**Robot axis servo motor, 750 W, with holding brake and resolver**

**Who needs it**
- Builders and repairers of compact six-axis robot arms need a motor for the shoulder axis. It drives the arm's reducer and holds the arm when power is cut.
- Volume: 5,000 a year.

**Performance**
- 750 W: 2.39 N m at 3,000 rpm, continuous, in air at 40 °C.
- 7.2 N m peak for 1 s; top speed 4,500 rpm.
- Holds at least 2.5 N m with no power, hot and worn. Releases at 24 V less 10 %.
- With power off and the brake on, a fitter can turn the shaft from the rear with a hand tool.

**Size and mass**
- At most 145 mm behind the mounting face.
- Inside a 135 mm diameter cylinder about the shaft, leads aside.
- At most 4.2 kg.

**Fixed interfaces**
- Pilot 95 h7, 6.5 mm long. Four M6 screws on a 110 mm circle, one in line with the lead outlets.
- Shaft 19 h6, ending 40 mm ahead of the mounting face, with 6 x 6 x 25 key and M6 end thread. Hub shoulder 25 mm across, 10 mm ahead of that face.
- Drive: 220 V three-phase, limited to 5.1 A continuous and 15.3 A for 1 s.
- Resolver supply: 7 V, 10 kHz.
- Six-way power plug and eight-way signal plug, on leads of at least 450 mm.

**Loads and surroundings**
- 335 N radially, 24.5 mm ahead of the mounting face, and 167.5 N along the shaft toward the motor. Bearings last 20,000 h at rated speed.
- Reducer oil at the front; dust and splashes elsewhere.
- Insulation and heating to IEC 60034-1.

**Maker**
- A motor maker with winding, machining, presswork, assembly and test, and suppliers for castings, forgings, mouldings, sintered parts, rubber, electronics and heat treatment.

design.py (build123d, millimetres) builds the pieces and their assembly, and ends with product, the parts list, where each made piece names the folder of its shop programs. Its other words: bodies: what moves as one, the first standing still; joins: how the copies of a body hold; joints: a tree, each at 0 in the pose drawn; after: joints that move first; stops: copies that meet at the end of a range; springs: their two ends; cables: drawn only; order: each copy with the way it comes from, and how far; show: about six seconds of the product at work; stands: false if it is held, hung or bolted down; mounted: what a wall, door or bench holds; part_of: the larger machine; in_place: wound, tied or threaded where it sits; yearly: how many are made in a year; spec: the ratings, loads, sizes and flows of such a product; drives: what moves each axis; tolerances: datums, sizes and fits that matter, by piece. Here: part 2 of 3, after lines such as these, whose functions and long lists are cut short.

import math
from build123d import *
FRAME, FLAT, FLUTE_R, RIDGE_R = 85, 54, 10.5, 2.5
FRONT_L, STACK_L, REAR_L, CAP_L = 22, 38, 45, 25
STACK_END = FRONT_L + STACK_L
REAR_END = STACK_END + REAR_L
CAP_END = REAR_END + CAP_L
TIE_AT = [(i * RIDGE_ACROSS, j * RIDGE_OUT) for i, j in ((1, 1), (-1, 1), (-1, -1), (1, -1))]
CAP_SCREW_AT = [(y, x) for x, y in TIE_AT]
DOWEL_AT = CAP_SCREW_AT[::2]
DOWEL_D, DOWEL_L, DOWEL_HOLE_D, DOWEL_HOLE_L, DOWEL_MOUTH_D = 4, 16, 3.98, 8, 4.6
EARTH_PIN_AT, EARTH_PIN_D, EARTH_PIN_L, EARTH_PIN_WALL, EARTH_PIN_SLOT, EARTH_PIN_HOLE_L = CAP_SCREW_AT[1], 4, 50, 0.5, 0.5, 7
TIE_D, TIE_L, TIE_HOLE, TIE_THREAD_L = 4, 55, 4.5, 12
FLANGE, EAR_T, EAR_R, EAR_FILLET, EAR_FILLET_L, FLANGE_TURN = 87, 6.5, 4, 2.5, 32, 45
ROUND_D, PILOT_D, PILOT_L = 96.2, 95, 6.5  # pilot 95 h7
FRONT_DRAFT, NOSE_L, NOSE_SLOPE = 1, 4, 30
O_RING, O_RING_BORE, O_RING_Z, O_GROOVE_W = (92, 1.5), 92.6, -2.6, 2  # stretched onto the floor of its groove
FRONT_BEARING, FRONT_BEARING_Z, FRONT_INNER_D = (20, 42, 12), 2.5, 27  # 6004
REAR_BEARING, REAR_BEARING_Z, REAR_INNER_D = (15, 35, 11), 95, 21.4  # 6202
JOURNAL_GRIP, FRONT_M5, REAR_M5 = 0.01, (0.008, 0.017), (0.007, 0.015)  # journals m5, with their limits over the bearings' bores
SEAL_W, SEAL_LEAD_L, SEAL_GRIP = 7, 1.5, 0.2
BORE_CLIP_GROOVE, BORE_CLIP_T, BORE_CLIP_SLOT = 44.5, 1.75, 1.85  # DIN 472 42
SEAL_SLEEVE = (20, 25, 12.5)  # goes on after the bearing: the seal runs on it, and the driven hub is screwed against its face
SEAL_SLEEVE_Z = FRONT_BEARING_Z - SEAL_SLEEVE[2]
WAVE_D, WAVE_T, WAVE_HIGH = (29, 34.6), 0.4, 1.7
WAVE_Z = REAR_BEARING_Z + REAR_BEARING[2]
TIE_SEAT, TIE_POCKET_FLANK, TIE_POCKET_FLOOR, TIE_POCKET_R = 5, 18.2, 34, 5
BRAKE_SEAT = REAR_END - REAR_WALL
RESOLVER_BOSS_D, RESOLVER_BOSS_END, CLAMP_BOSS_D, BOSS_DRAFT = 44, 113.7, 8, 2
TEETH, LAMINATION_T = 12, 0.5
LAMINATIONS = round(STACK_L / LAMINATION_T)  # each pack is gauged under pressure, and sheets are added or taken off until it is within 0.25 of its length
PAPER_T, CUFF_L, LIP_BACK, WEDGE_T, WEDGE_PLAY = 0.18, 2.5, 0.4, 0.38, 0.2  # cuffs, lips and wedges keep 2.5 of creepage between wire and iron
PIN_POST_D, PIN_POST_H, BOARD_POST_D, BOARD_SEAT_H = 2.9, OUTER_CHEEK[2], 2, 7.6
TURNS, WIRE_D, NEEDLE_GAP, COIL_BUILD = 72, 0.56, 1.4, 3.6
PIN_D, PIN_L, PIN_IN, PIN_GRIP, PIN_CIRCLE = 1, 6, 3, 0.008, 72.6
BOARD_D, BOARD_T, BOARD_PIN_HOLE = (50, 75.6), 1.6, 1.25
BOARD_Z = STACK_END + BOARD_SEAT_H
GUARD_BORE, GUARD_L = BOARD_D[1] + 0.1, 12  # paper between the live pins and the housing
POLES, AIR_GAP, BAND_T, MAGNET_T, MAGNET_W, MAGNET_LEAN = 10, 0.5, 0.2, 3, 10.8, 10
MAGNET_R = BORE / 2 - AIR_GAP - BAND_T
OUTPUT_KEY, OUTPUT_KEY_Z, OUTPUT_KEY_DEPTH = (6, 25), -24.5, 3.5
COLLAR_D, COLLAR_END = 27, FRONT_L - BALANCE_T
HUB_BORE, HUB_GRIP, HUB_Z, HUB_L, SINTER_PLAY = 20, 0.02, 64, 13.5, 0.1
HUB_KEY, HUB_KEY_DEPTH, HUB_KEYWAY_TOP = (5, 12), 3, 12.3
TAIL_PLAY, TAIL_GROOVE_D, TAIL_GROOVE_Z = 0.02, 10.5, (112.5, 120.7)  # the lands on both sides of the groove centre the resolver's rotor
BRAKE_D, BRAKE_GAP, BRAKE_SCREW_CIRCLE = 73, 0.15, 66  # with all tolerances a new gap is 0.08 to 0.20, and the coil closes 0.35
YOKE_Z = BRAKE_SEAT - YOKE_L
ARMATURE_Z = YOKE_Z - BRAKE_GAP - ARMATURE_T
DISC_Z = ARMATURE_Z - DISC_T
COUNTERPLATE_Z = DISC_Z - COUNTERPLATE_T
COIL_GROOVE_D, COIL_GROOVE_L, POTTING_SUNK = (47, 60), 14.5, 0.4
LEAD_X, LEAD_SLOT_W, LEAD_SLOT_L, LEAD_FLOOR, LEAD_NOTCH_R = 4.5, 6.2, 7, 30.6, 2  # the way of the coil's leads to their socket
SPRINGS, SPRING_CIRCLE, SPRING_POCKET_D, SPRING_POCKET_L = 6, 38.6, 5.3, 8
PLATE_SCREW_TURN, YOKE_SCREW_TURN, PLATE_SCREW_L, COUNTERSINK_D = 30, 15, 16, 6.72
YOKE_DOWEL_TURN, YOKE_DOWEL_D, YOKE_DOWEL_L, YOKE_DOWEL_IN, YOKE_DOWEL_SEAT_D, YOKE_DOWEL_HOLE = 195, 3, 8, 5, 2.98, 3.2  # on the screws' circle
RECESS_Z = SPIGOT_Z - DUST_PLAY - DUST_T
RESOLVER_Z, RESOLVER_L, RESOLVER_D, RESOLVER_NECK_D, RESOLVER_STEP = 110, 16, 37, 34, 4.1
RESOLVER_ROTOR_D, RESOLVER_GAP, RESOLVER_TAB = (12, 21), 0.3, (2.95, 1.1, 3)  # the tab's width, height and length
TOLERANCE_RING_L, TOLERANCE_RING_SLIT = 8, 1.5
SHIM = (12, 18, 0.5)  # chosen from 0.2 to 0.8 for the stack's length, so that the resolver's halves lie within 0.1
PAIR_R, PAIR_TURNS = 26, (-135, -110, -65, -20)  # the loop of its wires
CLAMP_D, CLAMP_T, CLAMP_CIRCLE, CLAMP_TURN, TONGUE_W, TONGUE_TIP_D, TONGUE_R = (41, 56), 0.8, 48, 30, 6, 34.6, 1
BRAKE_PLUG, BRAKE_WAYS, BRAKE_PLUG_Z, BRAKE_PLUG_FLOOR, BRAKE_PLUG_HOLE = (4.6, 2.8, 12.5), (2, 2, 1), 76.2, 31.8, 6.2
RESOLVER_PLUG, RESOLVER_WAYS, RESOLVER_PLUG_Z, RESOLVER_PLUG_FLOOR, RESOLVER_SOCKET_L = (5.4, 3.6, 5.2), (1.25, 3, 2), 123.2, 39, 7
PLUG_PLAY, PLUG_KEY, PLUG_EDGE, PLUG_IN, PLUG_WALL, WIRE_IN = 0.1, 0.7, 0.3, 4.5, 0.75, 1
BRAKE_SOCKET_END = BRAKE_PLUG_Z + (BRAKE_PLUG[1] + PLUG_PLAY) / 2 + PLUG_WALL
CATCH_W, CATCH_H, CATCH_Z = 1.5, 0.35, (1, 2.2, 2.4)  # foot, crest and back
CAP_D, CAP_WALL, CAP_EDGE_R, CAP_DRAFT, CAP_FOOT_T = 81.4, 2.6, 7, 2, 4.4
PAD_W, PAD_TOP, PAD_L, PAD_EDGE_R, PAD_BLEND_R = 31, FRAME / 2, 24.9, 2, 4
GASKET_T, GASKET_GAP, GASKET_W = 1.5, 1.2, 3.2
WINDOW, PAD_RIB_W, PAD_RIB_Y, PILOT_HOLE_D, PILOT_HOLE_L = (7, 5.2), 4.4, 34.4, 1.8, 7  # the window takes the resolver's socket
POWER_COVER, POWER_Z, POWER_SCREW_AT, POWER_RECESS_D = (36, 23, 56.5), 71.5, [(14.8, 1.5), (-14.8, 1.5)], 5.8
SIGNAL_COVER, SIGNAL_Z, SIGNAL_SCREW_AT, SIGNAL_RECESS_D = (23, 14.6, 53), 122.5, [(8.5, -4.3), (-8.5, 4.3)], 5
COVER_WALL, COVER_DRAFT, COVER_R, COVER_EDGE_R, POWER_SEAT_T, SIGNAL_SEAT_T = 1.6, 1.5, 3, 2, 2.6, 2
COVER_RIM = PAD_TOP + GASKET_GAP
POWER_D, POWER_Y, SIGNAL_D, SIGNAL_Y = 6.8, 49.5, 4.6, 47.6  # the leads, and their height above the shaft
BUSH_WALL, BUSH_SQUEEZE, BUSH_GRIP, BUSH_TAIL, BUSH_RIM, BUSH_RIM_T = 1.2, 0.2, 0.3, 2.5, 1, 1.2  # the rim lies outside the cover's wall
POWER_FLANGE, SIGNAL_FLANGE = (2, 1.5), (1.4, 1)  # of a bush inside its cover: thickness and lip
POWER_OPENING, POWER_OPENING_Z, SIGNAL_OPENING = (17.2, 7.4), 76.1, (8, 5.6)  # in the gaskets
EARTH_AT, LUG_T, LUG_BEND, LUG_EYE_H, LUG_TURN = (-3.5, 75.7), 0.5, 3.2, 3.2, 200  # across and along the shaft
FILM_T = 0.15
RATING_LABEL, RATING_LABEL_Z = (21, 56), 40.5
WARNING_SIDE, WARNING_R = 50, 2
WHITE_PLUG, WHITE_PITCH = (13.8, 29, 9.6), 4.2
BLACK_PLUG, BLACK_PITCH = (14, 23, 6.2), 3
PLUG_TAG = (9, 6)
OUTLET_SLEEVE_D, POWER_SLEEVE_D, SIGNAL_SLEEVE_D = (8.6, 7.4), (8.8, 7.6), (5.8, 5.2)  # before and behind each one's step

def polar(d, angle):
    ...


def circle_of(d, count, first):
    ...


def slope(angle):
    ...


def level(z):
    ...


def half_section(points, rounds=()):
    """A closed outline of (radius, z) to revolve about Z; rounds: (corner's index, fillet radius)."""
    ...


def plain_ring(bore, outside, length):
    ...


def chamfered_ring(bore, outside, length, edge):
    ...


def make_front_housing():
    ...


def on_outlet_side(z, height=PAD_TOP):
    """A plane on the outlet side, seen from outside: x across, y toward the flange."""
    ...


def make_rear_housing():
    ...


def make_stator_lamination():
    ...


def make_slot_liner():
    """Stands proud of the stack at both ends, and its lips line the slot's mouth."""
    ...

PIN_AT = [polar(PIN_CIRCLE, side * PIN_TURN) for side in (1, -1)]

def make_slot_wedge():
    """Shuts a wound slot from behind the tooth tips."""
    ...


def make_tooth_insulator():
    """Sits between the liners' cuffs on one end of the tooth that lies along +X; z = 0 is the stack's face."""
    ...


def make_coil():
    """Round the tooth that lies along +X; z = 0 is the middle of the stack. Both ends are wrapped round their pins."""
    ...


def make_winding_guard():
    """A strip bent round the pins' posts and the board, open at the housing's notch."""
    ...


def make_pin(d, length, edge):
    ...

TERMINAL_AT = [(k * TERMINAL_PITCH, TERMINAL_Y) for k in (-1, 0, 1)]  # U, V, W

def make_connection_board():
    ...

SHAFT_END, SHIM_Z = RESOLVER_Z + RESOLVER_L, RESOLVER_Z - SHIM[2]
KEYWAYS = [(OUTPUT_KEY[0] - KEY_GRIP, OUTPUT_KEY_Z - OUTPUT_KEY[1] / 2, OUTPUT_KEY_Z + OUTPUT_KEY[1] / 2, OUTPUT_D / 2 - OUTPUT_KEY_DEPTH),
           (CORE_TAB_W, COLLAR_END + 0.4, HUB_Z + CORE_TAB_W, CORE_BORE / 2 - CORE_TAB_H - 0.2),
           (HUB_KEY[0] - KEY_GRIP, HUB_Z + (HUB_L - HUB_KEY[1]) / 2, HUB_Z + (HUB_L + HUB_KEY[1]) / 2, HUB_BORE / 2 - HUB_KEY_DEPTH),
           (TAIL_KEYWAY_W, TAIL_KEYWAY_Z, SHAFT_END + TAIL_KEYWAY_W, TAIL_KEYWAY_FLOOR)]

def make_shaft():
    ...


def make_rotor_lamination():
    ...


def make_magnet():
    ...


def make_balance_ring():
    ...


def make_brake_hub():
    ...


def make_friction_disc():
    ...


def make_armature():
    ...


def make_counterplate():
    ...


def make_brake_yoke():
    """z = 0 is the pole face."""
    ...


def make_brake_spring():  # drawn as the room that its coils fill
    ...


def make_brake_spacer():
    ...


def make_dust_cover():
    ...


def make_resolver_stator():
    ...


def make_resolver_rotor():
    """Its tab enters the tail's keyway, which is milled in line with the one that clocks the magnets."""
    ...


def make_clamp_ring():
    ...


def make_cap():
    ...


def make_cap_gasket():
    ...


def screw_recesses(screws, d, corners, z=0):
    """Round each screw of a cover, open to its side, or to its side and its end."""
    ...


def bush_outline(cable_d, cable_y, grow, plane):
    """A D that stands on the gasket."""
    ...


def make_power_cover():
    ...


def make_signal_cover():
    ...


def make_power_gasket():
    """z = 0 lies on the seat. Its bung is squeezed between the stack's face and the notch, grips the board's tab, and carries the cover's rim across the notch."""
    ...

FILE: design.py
def make_signal_gasket():
    with BuildPart() as gasket:
        with BuildSketch():
            RectangleRounded(*SIGNAL_COVER[:2], COVER_R)
            add(screw_recesses(SIGNAL_SCREW_AT, SIGNAL_RECESS_D + 0.2, True), mode=Mode.SUBTRACT)
            with Locations((0, SIGNAL_Z - RESOLVER_PLUG_Z)):
                RectangleRounded(*SIGNAL_OPENING, 0.8, mode=Mode.SUBTRACT)
        extrude(amount=GASKET_T)
    return gasket.part


def lead_bush(cable_d, cable_y, flange_t, lip):
    """Bonded to a lead's jacket; its flange takes a pull into the cover's wall, and its rim a push. The lead runs out along +Z, and z = 0 is the wall's inner face; y = 0 stands on the gasket."""
    axis, r = cable_y - COVER_RIM, cable_d / 2 + BUSH_WALL
    with BuildPart() as bush:
        extrude(bush_outline(cable_d, cable_y, BUSH_SQUEEZE, Plane.XY), amount=COVER_WALL + 0.3)
        with BuildSketch():
            RectangleRounded(2 * (r + lip), axis + r, 0.8, align=(Align.CENTER, Align.MIN))
        extrude(amount=-flange_t)
        with BuildSketch(level(COVER_WALL + 0.3)):
            add(bush_outline(cable_d, cable_y, BUSH_RIM, Plane.XY))
            Rectangle(4 * r, 4 * r, align=(Align.CENTER, Align.MAX), mode=Mode.SUBTRACT)
        extrude(amount=BUSH_RIM_T)
        with Locations((0, axis, COVER_WALL + 0.3)):
            Cone(r, r - 0.3, BUSH_TAIL, align=(Align.CENTER, Align.CENTER, Align.MIN))
        with Locations((0, axis)):
            Hole((cable_d - BUSH_GRIP) / 2)
    return bush.part


def make_power_bush():
    return lead_bush(POWER_D, POWER_Y, *POWER_FLANGE)


def make_signal_bush():
    return lead_bush(SIGNAL_D, SIGNAL_Y, *SIGNAL_FLANGE)


def film(width, length):
    with BuildPart() as label:
        with BuildSketch():
            RectangleRounded(width, length, 1)
        extrude(amount=FILM_T)
    return label.part


def make_rating_label():
    return film(*RATING_LABEL)


def make_plug_tag():
    return film(*PLUG_TAG)


def make_warning_label():
    with BuildPart() as label:
        with BuildSketch() as flat:
            RegularPolygon(WARNING_SIDE / math.sqrt(3), 3, rotation=-90)
            fillet(flat.vertices(), WARNING_R)
        extrude(amount=FILM_T)
    return label.part


# ---------------------------------------------------------------- standard parts

def make_socket_screw(d, length, head_d, key):  # ISO 4762
    with BuildPart() as screw:
        revolve(half_section([(0, -length), (0.4 * d, -length), (d / 2, 0.1 * d - length), (d / 2, 0), (head_d / 2, 0), (head_d / 2, 0.9 * d), (head_d / 2 - 0.1 * d, d), (0, d)]), Axis.Z)
        with BuildSketch(level(d)):
            RegularPolygon(key / 2, 6, major_radius=False)
        extrude(amount=-0.55 * d, mode=Mode.SUBTRACT)
    return screw.part


def make_countersunk_screw(d, length, key):  # ISO 10642
    with BuildPart() as screw:
        revolve(half_section([(0, -length), (0.4 * d, -length), (d / 2, 0.1 * d - length), (d / 2, (d - COUNTERSINK_D) / 2), (COUNTERSINK_D / 2, 0), (0, 0)]), Axis.Z)
        with BuildSketch():
            RegularPolygon(key / 2, 6, major_radius=False)
        extrude(amount=-0.4 * d, mode=Mode.SUBTRACT)
    return screw.part


def make_pan_screw(d, length, head_d, head_h, point=0):  # ISO 7045, or a tapping screw with a point
    tip = [(0.1 * d, -length), (d / 2, point - length)] if point else [(0.4 * d, -length), (d / 2, 0.1 * d - length)]
    with BuildPart() as screw:
        revolve(half_section([(0, -length), *tip, (d / 2, 0), (head_d / 2, 0), (head_d / 2, head_h), (0, head_h)], [(5, 0.55 * head_h)]), Axis.Z)
        for turn in (0, 90):  # cross recess
            with BuildSketch(Plane.XZ.rotated((0, 0, turn))):
                Polygon((-0.1 * d, 0.3 * head_h), (0.1 * d, 0.3 * head_h), (d / 2, head_h), (-d / 2, head_h), align=None)
            extrude(amount=0.11 * d, both=True, mode=Mode.SUBTRACT)
    return screw.part


def make_spring_washer(bore, outside, thickness):  # DIN 127 B, pressed flat
    with BuildPart() as washer:
        add(plain_ring(bore, outside, thickness))
        Box(5, 0.5, 3, align=(Align.MIN, Align.CENTER, Align.CENTER), mode=Mode.SUBTRACT)
    return washer.part


def make_outer_ring(size, inner_d):
    """A sealed ball bearing's outer ring, with its seals and the balls between them."""
    bore, r, w = inner_d / 2 + 0.3, size[1] / 2, size[2]
    land = r - (size[1] - size[0]) / 7
    with BuildPart() as ring:
        revolve(half_section([(bore, 0.4), (land, 0.4), (land, 0), (r, 0), (r, w), (land, w), (land, w - 0.4), (bore, w - 0.4)], [(3, 0.6), (4, 0.6)]), Axis.Z)
    return ring.part


def make_inner_ring(size, inner_d):
    with BuildPart() as ring:
        revolve(half_section([(size[0] / 2, 0), (inner_d / 2, 0), (inner_d / 2, size[2]), (size[0] / 2, size[2])], [(0, 0.6), (3, 0.6)]), Axis.Z)
    return ring.part


def make_shaft_seal():
    """The air side lies on z = 0."""
    r, h, w = SEAL_SLEEVE[1] / 2, (FRONT_BEARING[1] + SEAL_GRIP - SEAL_SLEEVE[1]) / 2, SEAL_W
    ring = [(0.93, 0), (1, 0.1), (1, 0.9), (0.93, 1), (0.8, 1), (0.78, 0.95), (0.78, 0.28)]
    lip = [(0.3, 0.28), (0.25, 0.42), (0.3, 0.56), (0.3, 0.76), (0.36, 0.8), (0.36, 0.88), (0.3, 0.95), (0.23, 0.95), (0, 0.72), (0.205, 0.28), (0.22, 0)]
    with BuildPart() as seal:
        revolve(half_section([*[(r + a * h, b * w) for a, b in ring], *[(r + a * w, b * w) for a, b in lip]]), Axis.Z)
        with Locations((0, 0, 0.66 * w)):
            Torus(r + 0.34 * w, 0.07 * w)  # garter spring
    return seal.part


def make_o_ring():
    with BuildPart() as ring:
        Torus((O_RING_BORE + O_RING[1]) / 2, O_RING[1] / 2)
    return ring.part


def make_wave_washer():
    wave = (WAVE_HIGH - WAVE_T) / 2
    rims = [Edge.make_spline([(*polar(d, a), wave + wave * math.cos(math.radians(3 * a))) for a in range(0, 360, 10)], periodic=True) for d in WAVE_D]
    with BuildPart() as washer:
        extrude(Face.make_surface_from_curves(*rims), amount=WAVE_T, dir=(0, 0, 1))
    return washer.part


def make_key(width, length):  # DIN 6885 A
    with BuildPart() as key:
        with BuildSketch():
            SlotOverall(length, width)
        extrude(amount=width)
        chamfer(key.edges().group_by(Axis.Z)[0] + key.edges().group_by(Axis.Z)[-1], 0.3)
    return key.part


def make_bore_circlip(lug=5.9, back=4.1, hole=2.5, gap=7.1):  # DIN 472 42
    outer = BORE_CLIP_GROOVE / 2
    reach, across = outer - lug + hole, gap / 2 + hole
    turn = math.asin(across / reach)
    with BuildPart() as ring:
        with BuildSketch() as flat:
            Circle(outer + back)
            with Locations((0, -0.2 * back)):
                Circle(outer - 0.8 * back, mode=Mode.SUBTRACT)
            with Locations(Rot(0, 0, math.degrees(turn))), Locations((-gap / 4, -outer)):
                Rectangle(2 * hole + gap / 2, 2 * lug)
            mirror(about=Plane.YZ)
            Circle(outer, mode=Mode.INTERSECT)
            Rectangle(gap, 2 * outer, align=(Align.CENTER, Align.MAX), mode=Mode.SUBTRACT)
            fillet(flat.vertices(), 0.2 * back)
            with Locations(*[(side * across, -reach * math.cos(turn)) for side in (-1, 1)]):
                Circle(hole / 2, mode=Mode.SUBTRACT)
        extrude(amount=BORE_CLIP_T)
    return ring.part


def slit_tube(bore, outside, length, slit, edge=0):
    """A spring pin or a tolerance ring, as fitted."""
    with BuildPart() as tube:
        add(plain_ring(bore, outside, length))
        if edge:
            chamfer(tube.edges().filter_by(GeomType.CIRCLE).group_by(SortBy.RADIUS)[-1], edge)
        Box(outside, slit, length, align=(Align.MIN, Align.CENTER, Align.MIN), mode=Mode.SUBTRACT)
    return tube.part


def make_earth_lug():
    with BuildPart() as lug:
        with BuildSketch():
            Circle(2.75)
            Rectangle(LUG_BEND, 3, align=(Align.MIN, Align.CENTER))
            Circle(1.6, mode=Mode.SUBTRACT)
        extrude(amount=LUG_T)
        with BuildSketch(Plane.YZ.offset(LUG_BEND)):
            Rectangle(3, LUG_EYE_H, align=(Align.CENTER, Align.MIN))
            with Locations((0, LUG_EYE_H)):
                Circle(1.5)
                Circle(0.75, mode=Mode.SUBTRACT)
        extrude(amount=LUG_T)
    return lug.part


def cavities(size, pitch, columns):
    """Where a plug's contacts lie: (across, up), in two rows."""
    return [((k - (columns - 1) / 2) * pitch, size[2] / 2 + row * pitch / 2) for row in (1, -1) for k in range(columns)]


def make_plug(size, pitch, columns, latch):
    """A crimp housing with its contacts. It lies on z = 0; the wires enter at y = 0 and it mates toward -Y."""
    width, length, high = size
    with BuildPart() as plug:
        Box(width, length, high, align=(Align.CENTER, Align.MAX, Align.MIN))
        fillet(plug.edges().filter_by(Axis.Y), 0.5)
        for y, deep in ((0, 3), (length, -8)):
            with BuildSketch(Plane.XZ.offset(y)):
                with Locations(*cavities(size, pitch, columns)):
                    Rectangle(pitch - 0.8, pitch - 0.9)
            extrude(amount=deep, mode=Mode.SUBTRACT)
        with BuildSketch(Plane.XZ.offset(length - 8)):
            with Locations(*cavities(size, pitch, columns)):
                Circle(pitch / 8)
        extrude(amount=6)
        if latch:  # a rib on one side, which also keys it
            with BuildSketch(level(1)):
                Polygon((-width / 2, -0.25 * length), (-width / 2 - latch, -0.3 * length), (-width / 2 - latch, -0.7 * length), (-width / 2, -0.8 * length), align=None)
            extrude(amount=high - 2)
        else:  # a keyway along one side
            with Locations((-width / 2, -length, high / 2)):
                Box(1, length, 1.5, mode=Mode.SUBTRACT)
    return plug.part


def keyed_outline(size, play=0):
    """The section of a small plug, with one corner cut off."""
    with BuildSketch() as outline:
        Rectangle(size[0] + play, size[1] + play)
        chamfer(outline.vertices().sort_by_distance((size[0], size[1], 0))[0], PLUG_KEY)
    return outline.sketch


def contacts(ways):
    pitch, columns, rows = ways
    return [((k - (columns - 1) / 2) * pitch, (j - (rows - 1) / 2) * pitch) for j in range(rows) for k in range(columns)]


def make_small_plug(size, ways):
    """A crimp housing with its contacts. Its nose lies on z = 0, and its catch stands toward +Y."""
    side, (foot, crest, back) = size[1] / 2, CATCH_Z
    with BuildPart() as plug:
        extrude(keyed_outline(size), amount=size[2])
        chamfer(plug.edges().group_by(Axis.Z)[0], PLUG_EDGE)
        with BuildSketch(Plane.YZ):
            Polygon((side, foot), (side + CATCH_H, crest), (side, back), align=None)
        extrude(amount=CATCH_W / 2, both=True)
        with Locations(level(size[2])), Locations(*contacts(ways)):
            Hole(0.4 * ways[0], WIRE_IN)
    return plug.part


def plug_room(size):
    """What a small plug and its catch take out of their socket."""
    with BuildPart() as room:
        extrude(keyed_outline(size, PLUG_PLAY), amount=PLUG_IN)
        extrude(level(PLUG_IN - PLUG_EDGE) * keyed_outline(size, PLUG_PLAY), amount=PLUG_EDGE, taper=-45)
        with Locations((0, 0, CATCH_Z[0] - PLUG_PLAY)):
            Box(CATCH_W + 2 * PLUG_PLAY, size[1], CATCH_Z[2] - CATCH_Z[0] + PLUG_PLAY, align=(Align.CENTER, Align.MIN, Align.MIN))
    return room.part


def make_brake_socket():
    """z = 0 is the floor under its plug; its foot lies in the counterplate's notch, toward +Y."""
    foot, back = BRAKE_PLUG_Z - COUNTERPLATE_Z, BRAKE_SOCKET_END - BRAKE_PLUG_Z
    with BuildPart() as socket:
        with BuildSketch(Plane.XZ.offset(back)) as section:
            with Locations((0, PLUG_IN)):
                Rectangle(LEAD_SLOT_W - PLUG_PLAY, BRAKE_PLUG_FLOOR - LEAD_FLOOR + PLUG_IN, align=(Align.CENTER, Align.MAX))
            fillet(section.vertices().group_by(Axis.Y)[0], LEAD_NOTCH_R)
        extrude(amount=-back - foot)
        add(plug_room(BRAKE_PLUG), mode=Mode.SUBTRACT)
    return socket.part


def make_resolver_socket():
    """z = 0 is the floor under its plug. It snaps into the cap's window from inside, between a flange and two barbs."""
    width, thick = (size - PLUG_PLAY for size in WINDOW)
    face = PAD_TOP - RESOLVER_PLUG_FLOOR
    with BuildPart() as socket:
        with BuildSketch(level(PLUG_IN)):
            RectangleRounded(width, thick, 0.5)
        extrude(amount=-RESOLVER_SOCKET_L)
        with BuildSketch(level(face - CAP_WALL - 0.4)):
            RectangleRounded(width + 2, thick, 0.5)
        extrude(amount=-1)
        with BuildSketch(Plane.XZ):
            Polygon((-width / 2 - CATCH_H, face), (width / 2 + CATCH_H, face), (width / 2, PLUG_IN), (-width / 2, PLUG_IN), align=None)
        extrude(amount=CATCH_W, both=True)
        add(plug_room(RESOLVER_PLUG), mode=Mode.SUBTRACT)
    return socket.part


def make_sleeve(stations, bore, outsides):
    """Shrunk onto a lead as it lies, with a step half way along; the origin is the first station."""
    points, ways = zip(*stations)
    thick, thin = outsides
    with BuildPart() as sleeve:
        with BuildLine() as path:
            Spline(*[Vector(p) - Vector(points[0]) for p in points], tangents=ways, tangent_scalars=[1] * len(ways))
        for d, first, last, mode in ((thick, 0, 4, Mode.ADD), (thin, 4, 8, Mode.ADD), (bore, 0, 8, Mode.SUBTRACT)):
            for k in range(first, last + 1):
                with BuildSketch(Plane(path.line @ (k / 8), x_dir=(path.line % (k / 8)).cross(Vector(0, 0, 1)), z_dir=path.line % (k / 8))):
                    Circle(d / 2)
            loft(mode=mode)
    return sleeve.part


# ---------------------------------------------------------------- places

WASHER_T, SPRING_WASHER_T, EARTH_WASHER_T = 0.5, 0.9, 0.8
AXIS_H = (FRAME / 2 + FLAT / 2 - 2 * RIDGE_R) / math.sqrt(2) + RIDGE_R + (FRONT_L - EAR_T) * slope(FRONT_DRAFT)
MOTOR = Location((0, 0, AXIS_H), (90, 0, FLANGE_TURN))
WHITE_PLUG_AT = Location((45.5, -70, 0), (0, 0, -36))
BLACK_PLUG_AT = Location((126, -31.5, 0), (0, 0, 20))


def at(z, turn=0, xy=(0, 0), flip=False):
    """A place on the motor: z along the shaft, turned about it, then off it by xy; flipped, the piece faces the flange."""
    return MOTOR * Location((0, 0, z), (0, 0, turn)) * Location((*xy, 0), (180 * flip, 0, 0))


def outside(z, height, xy=(0, 0), turn=0):
    """A place on the outlet side, or on the side that lies turn degrees further round."""
    return at(0, turn) * on_outlet_side(z, height).location * Pos(*xy)


def spot(x, y, z, turn=0):
    return list((at(z, turn, (x, y))).position)


def way(x, y, z, turn=0):
    return list(Vector(spot(x, y, z, turn)) - Vector(spot(0, 0, 0)))


LUG_AT = outside(EARTH_AT[1], PAD_TOP, (EARTH_AT[0], 0)) * Rot(0, 0, LUG_TURN)
BRAKE_PLUG_AT, RESOLVER_PLUG_AT = outside(BRAKE_PLUG_Z, BRAKE_PLUG_FLOOR, (LEAD_X, 0)), outside(RESOLVER_PLUG_Z, RESOLVER_PLUG_FLOOR)
# The covers' inner faces, where the jackets end inside the bushes
POWER_WALL_Z, SIGNAL_WALL_Z = POWER_Z + POWER_COVER[1] / 2 - COVER_WALL - 0.3, SIGNAL_Z - SIGNAL_COVER[1] / 2 + COVER_WALL + 0.3
POWER_WAY = [(-39.5, -99, 87), (-50, -108, 92), (-66, -114, 90), (-83, -112, 83), (-116, -72, 46), (-128, -52, 23), (-134, -26, 9), (-136, 2, 3.6), (-137, 28, 3.6), (-129, 51, 3.6),
             (-112, 65, 3.6), (-51, 90, 3.6), (19, 90, 3.6), (47, 71, 3.6), (70, 41, 3.6), (81, 10, 3.6), (79, -14, 4.4), (74.5, -25, 4.4), (65.5, -47.5, 4.4)]
SIGNAL_WAY = [(-31, -101, 85.5), (-26, -91, 95), (-29, -83, 102), (-41, -75, 103), (-60, -68, 98), (-87, -67, 86), (-109, -68, 67), (-125, -67, 43), (-133, -56, 21), (-133, -39, 7), (-126, -12, 2.5),
              (-113, 7, 2.5), (-69, 49, 2.5), (-21, 73, 2.5), (25, 71, 7), (49, 63, 10.5), (73, 55, 7), (92, 42, 3), (107, 24, 2.9), (112.5, 10.5, 2.9), (114.5, -0.5, 2.9)]


def heading(a, b):
    return (Vector(b) - Vector(a)).normalized()


def jacket_end(path):
    """Z runs along the lead, and Y is up."""
    along = heading(*path[-2:])
    return Plane(path[-1], Vector(0, 0, 1).cross(along), along).location


def cable(d, colour, *stations):
    return {"d": d, "finish": colour, "through": [["frame", list(point), list(direction)] for point, direction in stations]}


def laid(path, before):
    """Stations along a lead's way: each heads between its neighbours, and the last two run straight."""
    points = [before, *path]
    ways = [(heading(a, b) * (Vector(c) - Vector(b)).length + heading(b, c) * (Vector(b) - Vector(a)).length).normalized() for a, b, c in zip(points, points[1:], points[2:-1])]
    return list(zip(path, [*ways, *[heading(*path[-2:])] * 2]))


def plug_wires(path, plug, size, pitch, d, colours, cores):
    """From the jacket's end to the contacts."""
    end, ahead = jacket_end(path), (plug * Pos(0, -1, 0)).position - plug.position
    return [cable(d, colour, ((end * Pos(*core)).position, heading(*path[-2:])), ((plug * Pos(x, 1, z)).position, ahead), ((plug * Pos(x, -3, z)).position, ahead))
            for colour, core, (x, z) in zip(colours, cores, cavities(size, pitch, round(size[0] / pitch - 0.5)))]


def power_core(angle):
    x, y = polar(POWER_D - 2.8, angle)
    return spot(x, POWER_Y + y, POWER_WALL_Z), REARWARD


def signal_core(angle):
    x, y = polar(SIGNAL_D - 2, angle)
    return spot(x, SIGNAL_Y + y, SIGNAL_WALL_Z), FORWARD


def crimps(place, size, ways):
    """Where the wires leave a small plug."""
    return [((place * Pos(*xy, size[2] - WIRE_IN)).position, OUTWARD) for xy in contacts(ways)]


def brake_lead(x):
    """From the coil through the yoke's slot and the armature's notch to the socket."""
    y, z = LEAD_FLOOR + 3, YOKE_Z + LEAD_SLOT_L - 1
    return [(spot(x, math.sqrt((COIL_GROOVE_D[1] / 2 - 0.1) ** 2 - x**2), z), OUTWARD), (spot(x, y, z - 4), FORWARD), (spot(x, y, BRAKE_SOCKET_END), FORWARD)]


def resolver_pair(x):
    """Two twisted wires, drawn as one, simplified. They go a third of the way round the resolver, so that the socket snaps into the cap before that goes on."""
    start, *round_about = PAIR_TURNS
    z = RESOLVER_PLUG_Z
    return [(spot(x, RESOLVER_NECK_D / 2, z, start), way(0, 1, 0, start)), *[(spot(0, PAIR_R + x, z, turn), way(-1, 0, 0, turn)) for turn in round_about],
            (spot(x, RESOLVER_PLUG_FLOOR + PLUG_IN - RESOLVER_SOCKET_L, z), OUTWARD)]


REARWARD, FORWARD, OUTWARD = way(0, 0, 1), way(0, 0, -1), way(0, 1, 0)
RED, WHITE, BLACK, GREEN, BLUE, YELLOW = (f"{c} plastic" for c in ("#a3201a", "#c9c9c4", "#202020", "#3f6a2c", "#2c4594", "#c98d1c"))
power_exit, signal_exit = spot(0, POWER_Y, POWER_WALL_Z + 5), spot(0, SIGNAL_Y, SIGNAL_WALL_Z - 4)
POWER_LEAD, SIGNAL_LEAD = [(power_exit, REARWARD), *laid(POWER_WAY, power_exit)], [(signal_exit, FORWARD), *laid(SIGNAL_WAY, signal_exit)]
# The earth core makes a loop, so that it is the last to go taut when the lead is pulled
EARTH_LOOP = [(spot(-6.3, 53.5, 72), way(-1, 0.4, 0)), (spot(-12.3, 51, 76), way(0, -1, 0.7)),
              ((LUG_AT * Pos(LUG_BEND + LUG_T, 0, LUG_EYE_H)).position, LUG_AT.position - (LUG_AT * Pos(1, 0, 0)).position)]
# Supply, all from the robot's control cabinet, whose stop circuit cuts the phases and the brake current together:
#   phases U, V, W: servo drive, 220 V, 5.1 A rated and 15.3 A for 1 s, with the fuse and the I2t limit; power plug, 0.75 mm2 cores, the board's tab, twelve coils in a star.
#     The limit holds the rms current to 5.1 A; the plug's contacts bear 9 A continuously, and a peak warms them by 12 K
#   earth: power plug, 0.75 mm2 core, the lug on the rear housing; the earth pin carries it to each lamination, and pin and tie screws to the front housing
#   brake: the drive's brake output, 24 V, 0.48 A, with its varistor; power plug, two 0.3 mm2 cores insulated for 600 V, brake plug and socket, the brake coil
#   resolver: the arm's converter board, 7 V at 10 kHz, 50 mA; signal plug, three pairs for excitation, sine and cosine, resolver plug and socket
CABLES = [
    cable(POWER_D, "black rubber", (spot(0, POWER_Y, POWER_WALL_Z), REARWARD), *POWER_LEAD),
    cable(SIGNAL_D, "black rubber", (spot(0, SIGNAL_Y, SIGNAL_WALL_Z), FORWARD), *SIGNAL_LEAD),
    *[cable(1.6, colour, (spot(x, y, BOARD_Z + BOARD_T), REARWARD), power_core(angle)) for (x, y), colour, angle in zip(TERMINAL_AT, (RED, WHITE, BLACK), (150, 210, 270))],
    cable(1.6, GREEN, (power_core(90)[0], FORWARD), *EARTH_LOOP),
    *[cable(1.2, colour, crimp, power_core(angle)) for crimp, colour, angle in zip(crimps(BRAKE_PLUG_AT, BRAKE_PLUG, BRAKE_WAYS), (BLUE, YELLOW), (330, 30))],
    *[cable(1.2, colour, *brake_lead(LEAD_X + x)) for (x, _), colour in zip(contacts(BRAKE_WAYS), (BLUE, YELLOW))],
    *[cable(0.9, colour, crimp, signal_core(angle))
      for crimp, colour, angle in zip(crimps(RESOLVER_PLUG_AT, RESOLVER_PLUG, RESOLVER_WAYS), (RED, YELLOW, BLUE, WHITE, GREEN, BLACK), (150, 90, 30, 210, 270, 330))],
    *[cable(1.3, colour, *resolver_pair(x)) for x, colour in ((-1.4, RED), (0, YELLOW), (1.4, BLUE))],
    *plug_wires(POWER_WAY, WHITE_PLUG_AT, WHITE_PLUG, WHITE_PITCH, 1.6, (BLUE, WHITE, RED, GREEN, BLACK, YELLOW), [polar(4, a) for a in (150, 90, 30, 210, 270, 330)]),
    *plug_wires(SIGNAL_WAY, BLACK_PLUG_AT, BLACK_PLUG, BLACK_PITCH, 0.9, (WHITE, GREEN, RED, BLACK, YELLOW, BLUE), [polar(2.6, a) for a in (160, 105, 50, 350, 220, 285)]),
]

if __name__ == "__main__":
    stator_lamination, rotor_lamination, insulator, coil, liner = make_stator_lamination(), make_rotor_lamination(), make_tooth_insulator(), make_coil(), make_slot_liner()
    pin, dowel, magnet, balance_ring = make_pin(PIN_D, PIN_L, 0.15), make_pin(DOWEL_D, DOWEL_L, 0.4), make_magnet(), make_balance_ring()
    spring, spacer, wedge, tag = make_brake_spring(), make_brake_spacer(), make_slot_wedge(), make_plug_tag()
    tie_screw, washer, spring_washer = make_socket_screw(TIE_D, TIE_L, 7, 3), plain_ring(4.3, 8, WASHER_T), make_spring_washer(4.1, 7.6, SPRING_WASHER_T)
    yoke_screw, clamp_screw, plate_screw = make_socket_screw(3, 10, 5.5, 2.5), make_socket_screw(3, 8, 5.5, 2.5), make_countersunk_screw(3, PLATE_SCREW_L, 2)
    cap_screw, power_screw, signal_screw = make_pan_screw(3, 10, 5.6, 2.4), make_pan_screw(2.5, 8, 5, 2.1), make_pan_screw(2.2, 9.5, 4.2, 1.8, 1.7)
    teeth = [k * 360 / TEETH for k in range(TEETH)]
    tie_z = STACK_END + TIE_SEAT
    assembly = Compound(children=[
        at(0) * make_front_housing(),  # Front housing-1
        at(STACK_END) * make_rear_housing(),  # Rear housing-1
        *[at(FRONT_L + k * LAMINATION_T) * stator_lamination for k in range(LAMINATIONS)],  # Stator lamination
        at(FRONT_L + (STACK_L - EARTH_PIN_L) / 2, 0, EARTH_PIN_AT) * slit_tube(EARTH_PIN_D - 2 * EARTH_PIN_WALL, EARTH_PIN_D, EARTH_PIN_L, EARTH_PIN_SLOT, 0.3),  # Earth pin-1
        *[at(FRONT_L - CUFF_L, turn + 180 / TEETH) * liner for turn in teeth],  # Slot liner
        *[at(FRONT_L - CUFF_L, turn + 180 / TEETH) * wedge for turn in teeth],  # Slot wedge
        *[at(z, turn, flip=flip) * insulator for z, flip in ((STACK_END, False), (FRONT_L, True)) for turn in teeth],  # Tooth insulator
        *[at(STACK_END + PIN_POST_H - PIN_IN, turn, xy) * pin for turn in teeth for xy in PIN_AT],  # Terminal pin
        *[at(FRONT_L + STACK_L / 2, turn) * coil for turn in teeth],  # Coil
        at(BOARD_Z) * make_connection_board(),  # Connection board-1
        at(STACK_END) * make_winding_guard(),  # Winding guard-1
        *[at(z, 0, xy) * dowel for z in (FRONT_L - DOWEL_HOLE_L, STACK_END + DOWEL_HOLE_L - DOWEL_L) for xy in DOWEL_AT],  # Dowel
        *[at(tie_z, 0, xy) * washer for xy in TIE_AT],  # Washer
        *[at(tie_z + WASHER_T, 0, xy) * spring_washer for xy in TIE_AT],  # Spring washer
        *[at(tie_z + WASHER_T + SPRING_WASHER_T, 0, xy) * tie_screw for xy in TIE_AT],  # Tie screw
        at(O_RING_Z) * make_o_ring(),  # Pilot O-ring-1
        at(SEAL_W - PILOT_L, flip=True) * make_shaft_seal(),  # Shaft seal-1
        at(FRONT_BEARING_Z - BORE_CLIP_T) * make_bore_circlip(),  # Bore circlip-1
        at(FRONT_BEARING_Z) * make_outer_ring(FRONT_BEARING, FRONT_INNER_D),  # Front bearing outer ring-1
        at(FRONT_BEARING_Z) * make_inner_ring(FRONT_BEARING, FRONT_INNER_D),  # Front bearing inner ring-1
        at(REAR_BEARING_Z) * make_outer_ring(REAR_BEARING, REAR_INNER_D),  # Rear bearing outer ring-1
        at(REAR_BEARING_Z) * make_inner_ring(REAR_BEARING, REAR_INNER_D),  # Rear bearing inner ring-1
        at(WAVE_Z) * make_wave_washer(),  # Wave washer-1
        at(0) * make_shaft(),  # Shaft-1
        outside(OUTPUT_KEY_Z, KEYWAYS[0][3]) * Rot(0, 0, 90) * make_key(*OUTPUT_KEY),  # Output key-1
        at(SEAL_SLEEVE_Z) * chamfered_ring(*SEAL_SLEEVE, 0.3),  # Seal sleeve-1

        *[at(z) * balance_ring for z in (COLLAR_END, STACK_END)],  # Balance ring
        *[at(FRONT_L + k * LAMINATION_T) * rotor_lamination for k in range(LAMINATIONS)],  # Rotor lamination
        *[at(FRONT_L, k * 360 / POLES) * magnet for k in range(POLES)],  # Magnet
        at(FRONT_L) * plain_ring(2 * MAGNET_R, 2 * (MAGNET_R + BAND_T), STACK_L),  # Magnet band-1
        outside(HUB_Z + HUB_L / 2, KEYWAYS[2][3]) * Rot(0, 0, 90) * make_key(*HUB_KEY),  # Hub key-1
        at(HUB_Z) * make_brake_hub(),  # Brake hub-1
        at(DISC_Z) * make_friction_disc(),  # Friction disc-1
        at(COUNTERPLATE_Z) * make_counterplate(),  # Counterplate-1
        at(ARMATURE_Z) * make_armature(),  # Armature-1
        at(YOKE_Z) * make_brake_yoke(),  # Brake yoke-1
        at(YOKE_Z + POTTING_SUNK) * plain_ring(COIL_GROOVE_D[0] + 0.1, COIL_GROOVE_D[1] - 0.1, COIL_GROOVE_L - POTTING_SUNK),  # Brake coil-1
        *[at(YOKE_Z - BRAKE_GAP, 0, xy) * spring for xy in circle_of(SPRING_CIRCLE, SPRINGS, 0)],  # Brake spring
        *[at(DISC_Z, 0, xy) * spacer for xy in circle_of(BRAKE_SCREW_CIRCLE, 3, PLATE_SCREW_TURN)],  # Brake spacer
        *[at(COUNTERPLATE_Z, 0, xy, True) * plate_screw for xy in circle_of(BRAKE_SCREW_CIRCLE, 3, PLATE_SCREW_TURN)],  # Counterplate screw
        at(BRAKE_SEAT - YOKE_DOWEL_IN, 0, polar(BRAKE_SCREW_CIRCLE, YOKE_DOWEL_TURN)) * make_pin(YOKE_DOWEL_D, YOKE_DOWEL_L, 0.3),  # Yoke dowel-1
        *[at(REAR_END, 0, xy) * yoke_screw for xy in circle_of(BRAKE_SCREW_CIRCLE, 3, YOKE_SCREW_TURN)],  # Yoke screw
        at(RECESS_Z) * make_dust_cover(),  # Dust cover-1
        BRAKE_PLUG_AT * make_brake_socket(),  # Brake socket-1
        BRAKE_PLUG_AT * make_small_plug(BRAKE_PLUG, BRAKE_WAYS),  # Brake plug-1
        at(SHIM_Z) * plain_ring(*SHIM),  # Resolver shim-1
        at((sum(TAIL_GROOVE_Z) - TOLERANCE_RING_L) / 2) * slit_tube(TAIL_GROOVE_D, RESOLVER_ROTOR_D[0], TOLERANCE_RING_L, TOLERANCE_RING_SLIT),  # Tolerance ring-1
        at(RESOLVER_Z) * make_resolver_rotor(),  # Resolver rotor-1
        at(RESOLVER_Z) * make_resolver_stator(),  # Resolver stator-1
        at(RESOLVER_BOSS_END) * make_clamp_ring(),  # Clamp ring-1
        *[at(RESOLVER_BOSS_END + CLAMP_T, 0, xy) * clamp_screw for xy in circle_of(CLAMP_CIRCLE, 3, CLAMP_TURN)],  # Clamp screw
        RESOLVER_PLUG_AT * make_resolver_socket(),  # Resolver socket-1
        RESOLVER_PLUG_AT * make_small_plug(RESOLVER_PLUG, RESOLVER_WAYS),  # Resolver plug-1
        at(REAR_END) * make_cap_gasket(),  # Cap gasket-1
        at(REAR_END) * make_cap(),  # Cap-1
        *[at(REAR_END + CAP_FOOT_T, 0, xy) * cap_screw for xy in CAP_SCREW_AT],  # Cap screw
        LUG_AT * make_earth_lug(),  # Earth lug-1
        LUG_AT * Pos(0, 0, LUG_T) * make_spring_washer(3.1, 6.2, EARTH_WASHER_T),  # Earth washer-1
        LUG_AT * Pos(0, 0, LUG_T + EARTH_WASHER_T) * make_pan_screw(3, 6, 5.6, 2.4),  # Earth screw-1
        outside(POWER_Z, PAD_TOP) * make_power_gasket(),  # Power gasket-1
        at(POWER_WALL_Z, 0, (0, COVER_RIM)) * make_power_bush(),  # Power bush-1
        outside(POWER_Z, COVER_RIM) * make_power_cover(),  # Power cover-1
        *[outside(POWER_Z, COVER_RIM + POWER_SEAT_T, xy) * power_screw for xy in POWER_SCREW_AT],  # Power cover screw
        outside(SIGNAL_Z, PAD_TOP) * make_signal_gasket(),  # Signal gasket-1
        at(SIGNAL_WALL_Z, 180, (0, -COVER_RIM), True) * make_signal_bush(),  # Signal bush-1
        outside(SIGNAL_Z, COVER_RIM) * make_signal_cover(),  # Signal cover-1
        *[outside(SIGNAL_Z, COVER_RIM + SIGNAL_SEAT_T, xy) * signal_screw for xy in SIGNAL_SCREW_AT],  # Signal cover screw
        outside(RATING_LABEL_Z, FRAME / 2 + 0.13, turn=-90) * make_rating_label(),  # Rating label-1
        at(CAP_END) * make_warning_label(),  # Warning label-1
        WHITE_PLUG_AT * make_plug(WHITE_PLUG, WHITE_PITCH, 3, 0),  # Power plug-1
        BLACK_PLUG_AT * make_plug(BLACK_PLUG, BLACK_PITCH, 4, 1.5),  # Signal plug-1
        Location(power_exit) * make_sleeve(POWER_LEAD[:3], POWER_D, OUTLET_SLEEVE_D),  # Outlet sleeve-1
        Location(POWER_WAY[-3]) * make_sleeve(POWER_LEAD[-3:], POWER_D, POWER_SLEEVE_D),  # Power sleeve-1
        Location(SIGNAL_WAY[-3]) * make_sleeve(SIGNAL_LEAD[-3:], SIGNAL_D, SIGNAL_SLEEVE_D),  # Signal sleeve-1
        *[plug * Pos(0, -size[1] / 2, size[2]) * tag for plug, size in ((WHITE_PLUG_AT, WHITE_PLUG), (BLACK_PLUG_AT, BLACK_PLUG))],  # Plug tag
    ])


def copies(name, count):
    return [f"{name}-{k + 1}" for k in range(count)]


def made(name, material, finish, **more):
    return {name: {"folder": name.lower().replace(" ", "_"), "material": material, "finish": finish, **more}}


def bought(name, what, material, finish, grams, **more):
    return {name: {"bought": what, "material": material, "finish": finish, "grams": grams, **more}}


def journal(bore, limits, z):
    """Its limits, counted from the size as drawn."""
    return {"at": [(bore + JOURNAL_GRIP) / 2, 0, z], "size": [round(limit - JOURNAL_GRIP, 3) for limit in limits]}


def gauged(x, length, tolerance):
    """A length from z = 0, measured at x; its two faces share the tolerance."""
    return {"features": [{"at": [x, 0, z], "place": tolerance / 2} for z in (0, round(length, 2))]}


def put(names, direction, travel):
    return {"put": names if isinstance(names, list) else [names], "from": direction, "travel": travel}


STATOR_STACK, ROTOR_STACK = copies("Stator lamination", LAMINATIONS), copies("Rotor lamination", LAMINATIONS)
INSULATORS, COILS, PINS, MAGNETS = copies("Tooth insulator", 2 * TEETH), copies("Coil", TEETH), copies("Terminal pin", 2 * TEETH), copies("Magnet", POLES)
LINERS, WEDGES = copies("Slot liner", TEETH), copies("Slot wedge", TEETH)
BLASTED, BLACK_PLASTIC, OLIVE_ZINC, UP = "#a3a4a0 cast aluminium", "#1b1c1c plastic", "#8a8678 steel", [0, 0, 1]
RESOLVER = "brushless resolver size 15, one speed, 7 V 10 kHz, ratio 0.5"

product = {
    "name": "Robot axis servo motor, 750 W, with holding brake and resolver",
    "yearly": 5000,
    "part_of": "six-axis robot arm",
    "stands": False,
    "mounted": ["Front housing-1"],
    "pieces": {
        **made("Front housing", "aluminium A380", BLASTED),
        **made("Rear housing", "aluminium A380", BLASTED),
        **made("Stator lamination", "electrical steel M400-50A", "#3c3e3d paint"),
        **made("Tooth insulator", "PBT-GF30 V0", "#e6e0cc plastic"),
        **made("Connection board", "FR4", "green"),
        **made("Shaft", "steel C45", "bright steel"),
        **made("Rotor lamination", "electrical steel M400-50A", "steel"),
        **made("Balance ring", "brass C360", "brass"),
        **made("Brake hub", "sintered steel", "steel"),
        # A phenolic friction compound with aramid fibre, whose static friction on zinc is 0.3 or more up to 150 C; it is worked as bakelite
        **made("Friction disc", "bakelite", "#4a3f35 plastic"),
        **made("Counterplate", "mild steel S235", "zinc steel"),
        **made("Armature", "mild steel S235", "zinc steel"),
        **made("Brake yoke", "mild steel S235", "zinc steel"),
        **made("Brake spring", "spring steel", "bright steel"),
        **made("Brake spacer", "stainless steel 303", "stainless steel"),
        **made("Dust cover", "galvanised steel DX51D", "zinc steel"),
        **made("Clamp ring", "spring steel", "bright steel", flexible=True),
        **made("Cap", "PBT-GF30 V0", BLACK_PLASTIC),
        **made("Power cover", "PBT-GF30 V0", BLACK_PLASTIC),
        **made("Signal cover", "PBT-GF30 V0", BLACK_PLASTIC),
        **made("Cap gasket", "rubber FKM", "black rubber"),
        **made("Power gasket", "rubber FKM", "black rubber"),
        **made("Signal gasket", "rubber FKM", "black rubber"),
        **made("Power bush", "rubber FKM", "black rubber"),
        **made("Signal bush", "rubber FKM", "black rubber"),
        **made("Rating label", "PET", "#8f9491 plastic"),
        **made("Warning label", "PET", "#c9b814 plastic"),
        **made("Plug tag", "PET", "#b9b9b5 plastic"),
        # Wire, paper and tape are bought, and the maker winds and folds them into the coils, liners, wedges, guard and band
        **bought("Coil", f"enamelled copper winding wire {WIRE_D} mm, class F, {TURNS} turns, 0.56 ohm, 2.6 A", "copper", "copper", 17.7),
        **bought("Slot liner", f"aramid insulating paper {PAPER_T} mm, folded", "paper", "#e8dcae plastic", 0.3),
        **bought("Slot wedge", f"aramid insulating paper {WEDGE_T} mm, creased", "paper", "#e8dcae plastic", 0.1),
        **bought("Winding guard", f"aramid insulating paper {PAPER_T} mm, strip {GUARD_L} wide", "paper", "#e8dcae plastic", 0.5),
        **bought("Terminal pin", f"tinned brass press-in terminal pin {PIN_D} x {PIN_L}, knurled shank", "brass, tinned", "tinned", 0.04),  # drawn without the knurl that grips
        **bought("Magnet", "NdFeB N42SH segment magnet 10.8 x 3 x 38, nickel-plated", "NdFeB", "nickel", 8.3),
        **bought("Magnet band", "glass-fibre banding tape with epoxy, 0.2 mm", "glass fibre", "#b9b36a plastic", 2),
        **bought("Brake coil", "enamelled copper winding wire 0.265 mm, 960 turns, 50 ohm, 24 V 11.5 W, potted", "copper", "copper", 85),
        **bought("Resolver stator", RESOLVER, "steel", "stainless steel", 60),
        **bought("Resolver rotor", RESOLVER, "steel", "steel", 25),
        **bought("Tolerance ring", "tolerance ring BN 12 x 8, for a groove of 10.5", "spring steel", "bright steel", 0.6, flexible=True),  # its waves are drawn as a plain sleeve
        **bought("Resolver shim", "shim ring 12 x 18 x 0.5, steel, DIN 988", "steel strip, cold rolled", "bright steel", 0.55),
        **bought("Shaft seal", "rotary shaft seal 25 x 42 x 7, type A, FKM", "rubber FKM", "black rubber", 13),
        **bought("Seal sleeve", "inner ring LR 20 x 25 x 12.5, bore 0 to -0.012, hardened, plunge-ground for a seal", "bearing steel 100Cr6", "bright steel", 17),
        **bought("Earth pin", f"slotted spring pin ISO 13337 {EARTH_PIN_D} x {EARTH_PIN_L}, light duty, zinc-plated", "spring steel", "zinc steel", 2),
        **bought("Wave washer", "wave spring washer for bearing 6202, 34.6 x 29 x 0.4, 60 N", "spring steel", "bright steel", 0.9, flexible=True),
        **bought("Bore circlip", "bore circlip DIN 472 42 x 1.75, groove 44.5 x 1.85", "spring steel", "blackened spring steel", 5.4),
        **bought("Output key", "parallel key DIN6885 A 6 x 6 x 25, steel C45", "steel C45", "bright steel", 6.7),
        **bought("Hub key", "parallel key DIN6885 A 5 x 5 x 12, steel C45", "steel C45", "bright steel", 2.1),
        **bought("Washer", "plain washer ISO 7092 M4, 4.3 x 8 x 0.5", "zinc steel", OLIVE_ZINC, 0.14),
        **bought("Spring washer", "spring lock washer M4, DIN 127 B, 4.1 x 7.6 x 0.9", "zinc steel", OLIVE_ZINC, 0.19),
        **bought("Earth washer", "spring lock washer M3, DIN 127 B, 3.1 x 6.2 x 0.8", "zinc steel", "zinc steel", 0.11),
        **bought("Earth lug", "solder tag M3, tail bent up 90 deg, short", "brass, tinned", "tinned", 0.15),
        **bought("Power plug", "crimp plug housing with contacts, 6 ways in 2 rows at 4.2, keyed, 600 V 9 A", "PA6", "#b4b3ad plastic", 5),
        **bought("Signal plug", "crimp plug housing with contacts, 8 ways in 2 rows at 3.0, keyed, 250 V 3 A", "PA6", BLACK_PLASTIC, 2.5),
        **bought("Brake plug", "crimp plug with contacts, 2 ways at 2.0, keyed, latching, 250 V 3 A", "PBT-GF30 V0", "#e6e0cc plastic", 0.3),
        **bought("Brake socket", "angled crimp socket with contacts, 2 ways at 2.0, keyed, 250 V 3 A", "PBT-GF30 V0", "#e6e0cc plastic", 0.3),
        **bought("Resolver plug", "crimp plug with contacts, 6 ways in 2 rows at 1.25, keyed, latching, 50 V 1 A", "PBT-GF30 V0", "#e6e0cc plastic", 0.2),
        **bought("Resolver socket", "snap-in panel socket with crimp contacts, 6 ways in 2 rows at 1.25, keyed, 50 V 1 A", "PBT-GF30 V0", "#e6e0cc plastic", 0.3),
        **bought("Outlet sleeve", "heat-shrink sleeve 12/6 with adhesive, 30 long", "rubber", "black rubber", 0.8),
        **bought("Power sleeve", "heat-shrink sleeve 12/6 with adhesive, 36 long", "rubber", "black rubber", 0.9),
        **bought("Signal sleeve", "heat-shrink sleeve 6/3, 26 long", "rubber", "black rubber", 0.2),
        # C3 leaves running clearance on the m5 journals, with the shaft warmer than the housing
        "Front bearing outer ring": {"bought": "BEARING 6004 2RS C3", "material": "bearing steel 100Cr6", "finish": "steel"},
        "Front bearing inner ring": {"bought": "BEARING 6004 2RS C3", "material": "bearing steel 100Cr6", "finish": "steel"},
        "Rear bearing outer ring": {"bought": "BEARING 6202 2RS C3", "material": "bearing steel 100Cr6", "finish": "steel"},
        "Rear bearing inner ring": {"bought": "BEARING 6202 2RS C3", "material": "bearing steel 100Cr6", "finish": "steel"},
        "Pilot O-ring": {"bought": f"ORING {O_RING[0]}x{O_RING[1]}", "material": "rubber FKM", "finish": "black rubber"},
        "Dowel": {"bought": f"ISO2338 {DOWEL_D}x{DOWEL_L}"},
        "Yoke dowel": {"bought": f"ISO2338 {YOKE_DOWEL_D}x{YOKE_DOWEL_L}"},
        "Tie screw": {"bought": f"ISO4762 M{TIE_D}x{TIE_L}", "finish": OLIVE_ZINC},
        "Counterplate screw": {"bought": f"ISO10642 M3x{PLATE_SCREW_L}"},
        "Yoke screw": {"bought": "ISO4762 M3x10"},
        "Clamp screw": {"bought": "ISO4762 M3x8"},
        "Cap screw": {"bought": "ISO7045 M3x10", "finish": "blackened steel"},
        "Earth screw": {"bought": "ISO7045 M3x6"},
        "Power cover screw": {"bought": "ISO7045 M2.5x8", "finish": "blackened steel"},
        "Signal cover screw": {"bought": "TAPPING 2.2x9.5", "finish": "blackened steel"},
    },
    "bodies": {
        "frame": ["Front housing-1"],
        "rotor": ["Shaft-1", "Output key-1", "Seal sleeve-1", "Front bearing inner ring-1", "Rear bearing inner ring-1", *copies("Balance ring", 2), *ROTOR_STACK, *MAGNETS, "Magnet band-1",
                  "Hub key-1", "Brake hub-1", "Friction disc-1", "Resolver shim-1", "Tolerance ring-1", "Resolver rotor-1"],
        "armature": ["Armature-1"],
    },
    "joins": [
        *[[a, b, "glue"] for stack in (STATOR_STACK, ROTOR_STACK) for a, b in zip(stack, stack[1:])],  # bonding varnish
        *[["Earth pin-1", name, "press"] for name in (*STATOR_STACK, "Front housing-1", "Rear housing-1")],
        # The impregnating varnish holds liners, wedges, insulators, coils and guard. Liners and magnets stick to every lamination; one is named
        *[[liner, other, "glue"] for k, liner in enumerate(LINERS) for other in (STATOR_STACK[0], WEDGES[k], COILS[k], COILS[(k + 1) % TEETH])],
        ["Winding guard-1", "Connection board-1", "glue"],
        *[[insulator, STATOR_STACK[-1 if k < TEETH else 0], "glue"] for k, insulator in enumerate(INSULATORS)],
        *[[COILS[k % TEETH], insulator, "glue"] for k, insulator in enumerate(INSULATORS)],
        *[[pin, other, how] for k, pin in enumerate(PINS) for other, how in ((INSULATORS[k // 2], "press"), (COILS[k // 2], "solder"), ("Connection board-1", "solder"))],
        *[[dowel, "Front housing-1" if k < 2 else "Rear housing-1", "press"] for k, dowel in enumerate(copies("Dowel", 4))],
        *[[name, "Shaft-1", "press"] for name in ("Front bearing inner ring-1", "Rear bearing inner ring-1", "Output key-1", "Hub key-1")],
        # Pack, rings and hub are pressed on wet with anaerobic retaining compound of high strength, for 175 C and gaps to 0.15
        *[[name, "Shaft-1", "press"] for name in (*ROTOR_STACK, *copies("Balance ring", 2), "Brake hub-1")],
        ["Seal sleeve-1", "Shaft-1", "press"],  # with retaining compound, which also keeps oil from creeping under it
        *[[magnet, other, "glue"] for magnet in MAGNETS for other in (ROTOR_STACK[LAMINATIONS // 2], "Magnet band-1")],
        ["Balance ring-1", ROTOR_STACK[0], "glue"], ["Balance ring-2", ROTOR_STACK[-1], "glue"],  # hot brass would lose its grip on the shaft
        ["Tolerance ring-1", "Shaft-1", "snap"], ["Resolver rotor-1", "Tolerance ring-1", "press"],
        ["Bore circlip-1", "Front housing-1", "snap"],
        ["Shaft seal-1", "Front housing-1", "press"],
        ["Brake coil-1", "Brake yoke-1", "glue"], ["Dust cover-1", "Brake yoke-1", "glue"], ["Yoke dowel-1", "Brake yoke-1", "press"],
        ["Brake socket-1", "Counterplate-1", "glue"], ["Brake plug-1", "Brake socket-1", "snap"],
        ["Resolver socket-1", "Cap-1", "snap"], ["Resolver plug-1", "Resolver socket-1", "snap"],
        # thread locker of medium strength, which a hand tool undoes
        *[[screw, "Brake yoke-1", "glue"] for screw in (*copies("Counterplate screw", 3), *copies("Yoke screw", 3))],
        *[[screw, "Rear housing-1", "glue"] for screw in (*copies("Clamp screw", 3), *copies("Cap screw", 4), *copies("Power cover screw", 2))],
        ["Rating label-1", "Front housing-1", "glue"],  # it runs on over the stack and the rear housing and follows their draft; drawn flat
        ["Warning label-1", "Cap-1", "glue"], ["Plug tag-1", "Power plug-1", "glue"], ["Plug tag-2", "Signal plug-1", "glue"],
    ],
    "joints": [
        {"name": "shaft", "type": "hinge", "on": "frame", "moves": "rotor", "at": spot(0, 0, 0), "axis": FORWARD, "after": {"brake": BRAKE_GAP}},
        {"name": "brake", "type": "slide", "on": "frame", "moves": "armature", "at": spot(0, 0, ARMATURE_Z), "axis": REARWARD, "range": [0, BRAKE_GAP]},
    ],
    "stops": [{"joint": "brake", "at": 0, "between": ["Armature-1", "Friction disc-1"]}, {"joint": "brake", "at": BRAKE_GAP, "between": ["Armature-1", "Brake yoke-1"]}],
    "springs": [{"copy": name, "from": ["frame", spot(*xy, YOKE_Z + SPRING_POCKET_L)], "to": ["armature", spot(*xy, YOKE_Z - BRAKE_GAP)]}
                for name, xy in zip(copies("Brake spring", SPRINGS), circle_of(SPRING_CIRCLE, SPRINGS, 0))],
    # Motor: 144 turns a phase give 0.5 N m/A when hot, so 2.39 N m at 4.8 A and 7.2 N m at 15.3 A; 3,000 rpm is 750 W, and 4,500 rpm makes 147 V.
    # At 5.1 A the coils lose 61 W; they run 14 K over the iron, at 120 C in air of 40 C.
    # Brake: 186 N of springs on two faces at a radius of 27, with friction 0.3, hold 3 N m, with 0.5 degrees of play each way.
    # Hot and at 21.6 V its coil pulls the armature with 354 N at a gap of 0.15, 263 N at 0.25 and 188 N at 0.35, where the springs have 172 N left.
    "drives": [{"joint": "shaft", "by": ["Coil-1", "Magnet-1"], "rated": 2.39, "peak": 7.2, "speed": 27000, "brake": True}],
    "cables": CABLES,
    "order": [
        {"group": "stator", "steps": [
            {"put": STATOR_STACK[:1]}, *[put(name, REARWARD, 5) for name in STATOR_STACK[1:]],
            put("Earth pin-1", REARWARD, 50), put(LINERS, REARWARD, 50), put(INSULATORS[:TEETH], REARWARD, 10), put(INSULATORS[TEETH:], FORWARD, 10), put(PINS, REARWARD, 10),
            {"put": COILS, "in_place": "wound"}, put(WEDGES, REARWARD, 50), put("Connection board-1", REARWARD, 10), put("Winding guard-1", REARWARD, 15)]},
        {"group": "rotor pack", "steps": [{"put": ROTOR_STACK[:1]}, *[put(name, REARWARD, 5) for name in ROTOR_STACK[1:]]]},  # bonded in a jig whose rails line up the magnets' seats
        {"group": "brake", "steps": [  # a mandrel centres the disc while the counterplate is screwed down
            {"put": ["Brake yoke-1"]}, put("Yoke dowel-1", REARWARD, 10), put("Brake coil-1", FORWARD, 20), put(copies("Brake spring", SPRINGS), FORWARD, 15),
            put(copies("Brake spacer", 3), FORWARD, 15), put("Armature-1", FORWARD, 15), put("Friction disc-1", FORWARD, 15), put("Counterplate-1", FORWARD, 10),
            put(copies("Counterplate screw", 3), FORWARD, 20), put("Brake socket-1", OUTWARD, 10), put("Dust cover-1", REARWARD, 10)]},
        {"group": "rotor", "steps": [  # the shaft stands on the anvil by its output end, so that no press force passes through a bearing's balls
            {"put": ["Shaft-1"]}, put("Balance ring-1", REARWARD, 110), put("@rotor pack", REARWARD, 110), put(MAGNETS, REARWARD, 110),
            put("Balance ring-2", REARWARD, 70), {"put": ["Magnet band-1"], "in_place": "wound"}, put("Hub key-1", OUTWARD, 10), put("Brake hub-1", REARWARD, 70),
            # With the brake fed through its socket, the disc floats onto the hub; the bearing, pressed by its inner ring, then keeps the brake on the shaft
            put("@brake", REARWARD, 60), put(["Rear bearing outer ring-1", "Rear bearing inner ring-1"], REARWARD, 40),
            put("Resolver shim-1", REARWARD, 20), put("Tolerance ring-1", REARWARD, 20), put("Resolver rotor-1", REARWARD, 20)]},
        {"group": "front end", "steps": [
            {"put": ["Front housing-1"]}, put(["Front bearing outer ring-1", "Front bearing inner ring-1"], FORWARD, 25), put("Bore circlip-1", FORWARD, 15),
            put(["Dowel-1", "Dowel-2"], REARWARD, 20), put("@stator", REARWARD, 20)]},  # liquid sealant goes on both faces of the stack, and isn't drawn
        {"group": "rear end", "steps": [{"put": ["Rear housing-1"]}, put(["Dowel-3", "Dowel-4"], FORWARD, 20)]},
        {"group": "cap", "steps": [{"put": ["Cap-1"]}, put("Resolver socket-1", way(0, -1, 0), 10)]},
        *[{"group": f"tie screw {k}", "steps": [{"put": [f"Tie screw-{k}"]}, put(f"Spring washer-{k}", FORWARD, TIE_L), put(f"Washer-{k}", FORWARD, TIE_L)]}
          for k in range(1, 5)],  # the washers are slid onto each screw first
        # The rotor stands by the shaft's tail on an anvil pin of 9, clear of the resolver rotor's tab. Guides lower the front end over the magnets, and a tube presses the inner ring home
        {"put": ["@rotor"]}, put("@front end", FORWARD, 120), put("Seal sleeve-1", FORWARD, 50),
        # Turned over onto its flange, it takes the rear housing, which slides over the floating outer ring into the yoke; the brake is turned until its dowel meets the hole
        put("Wave washer-1", REARWARD, 25), put("@rear end", REARWARD, 80), *[put(f"@tie screw {k}", REARWARD, 100) for k in range(1, 5)],
        put(copies("Yoke screw", 3), REARWARD, 20), put("Resolver stator-1", REARWARD, 20),
        # Phasing, before the clamp screws are tightened: with the brake released, direct current from U to V lines the rotor up, and the resolver's stator is turned to read zero
        put("Clamp ring-1", REARWARD, 20), put(copies("Clamp screw", 3), REARWARD, 20),
        put("Cap gasket-1", REARWARD, 30), put("@cap", REARWARD, 30), put(copies("Cap screw", 4), REARWARD, 35),
        put("Power gasket-1", OUTWARD, 15), put("Earth lug-1", OUTWARD, 15), put("Earth washer-1", OUTWARD, 15), put("Earth screw-1", OUTWARD, 15),
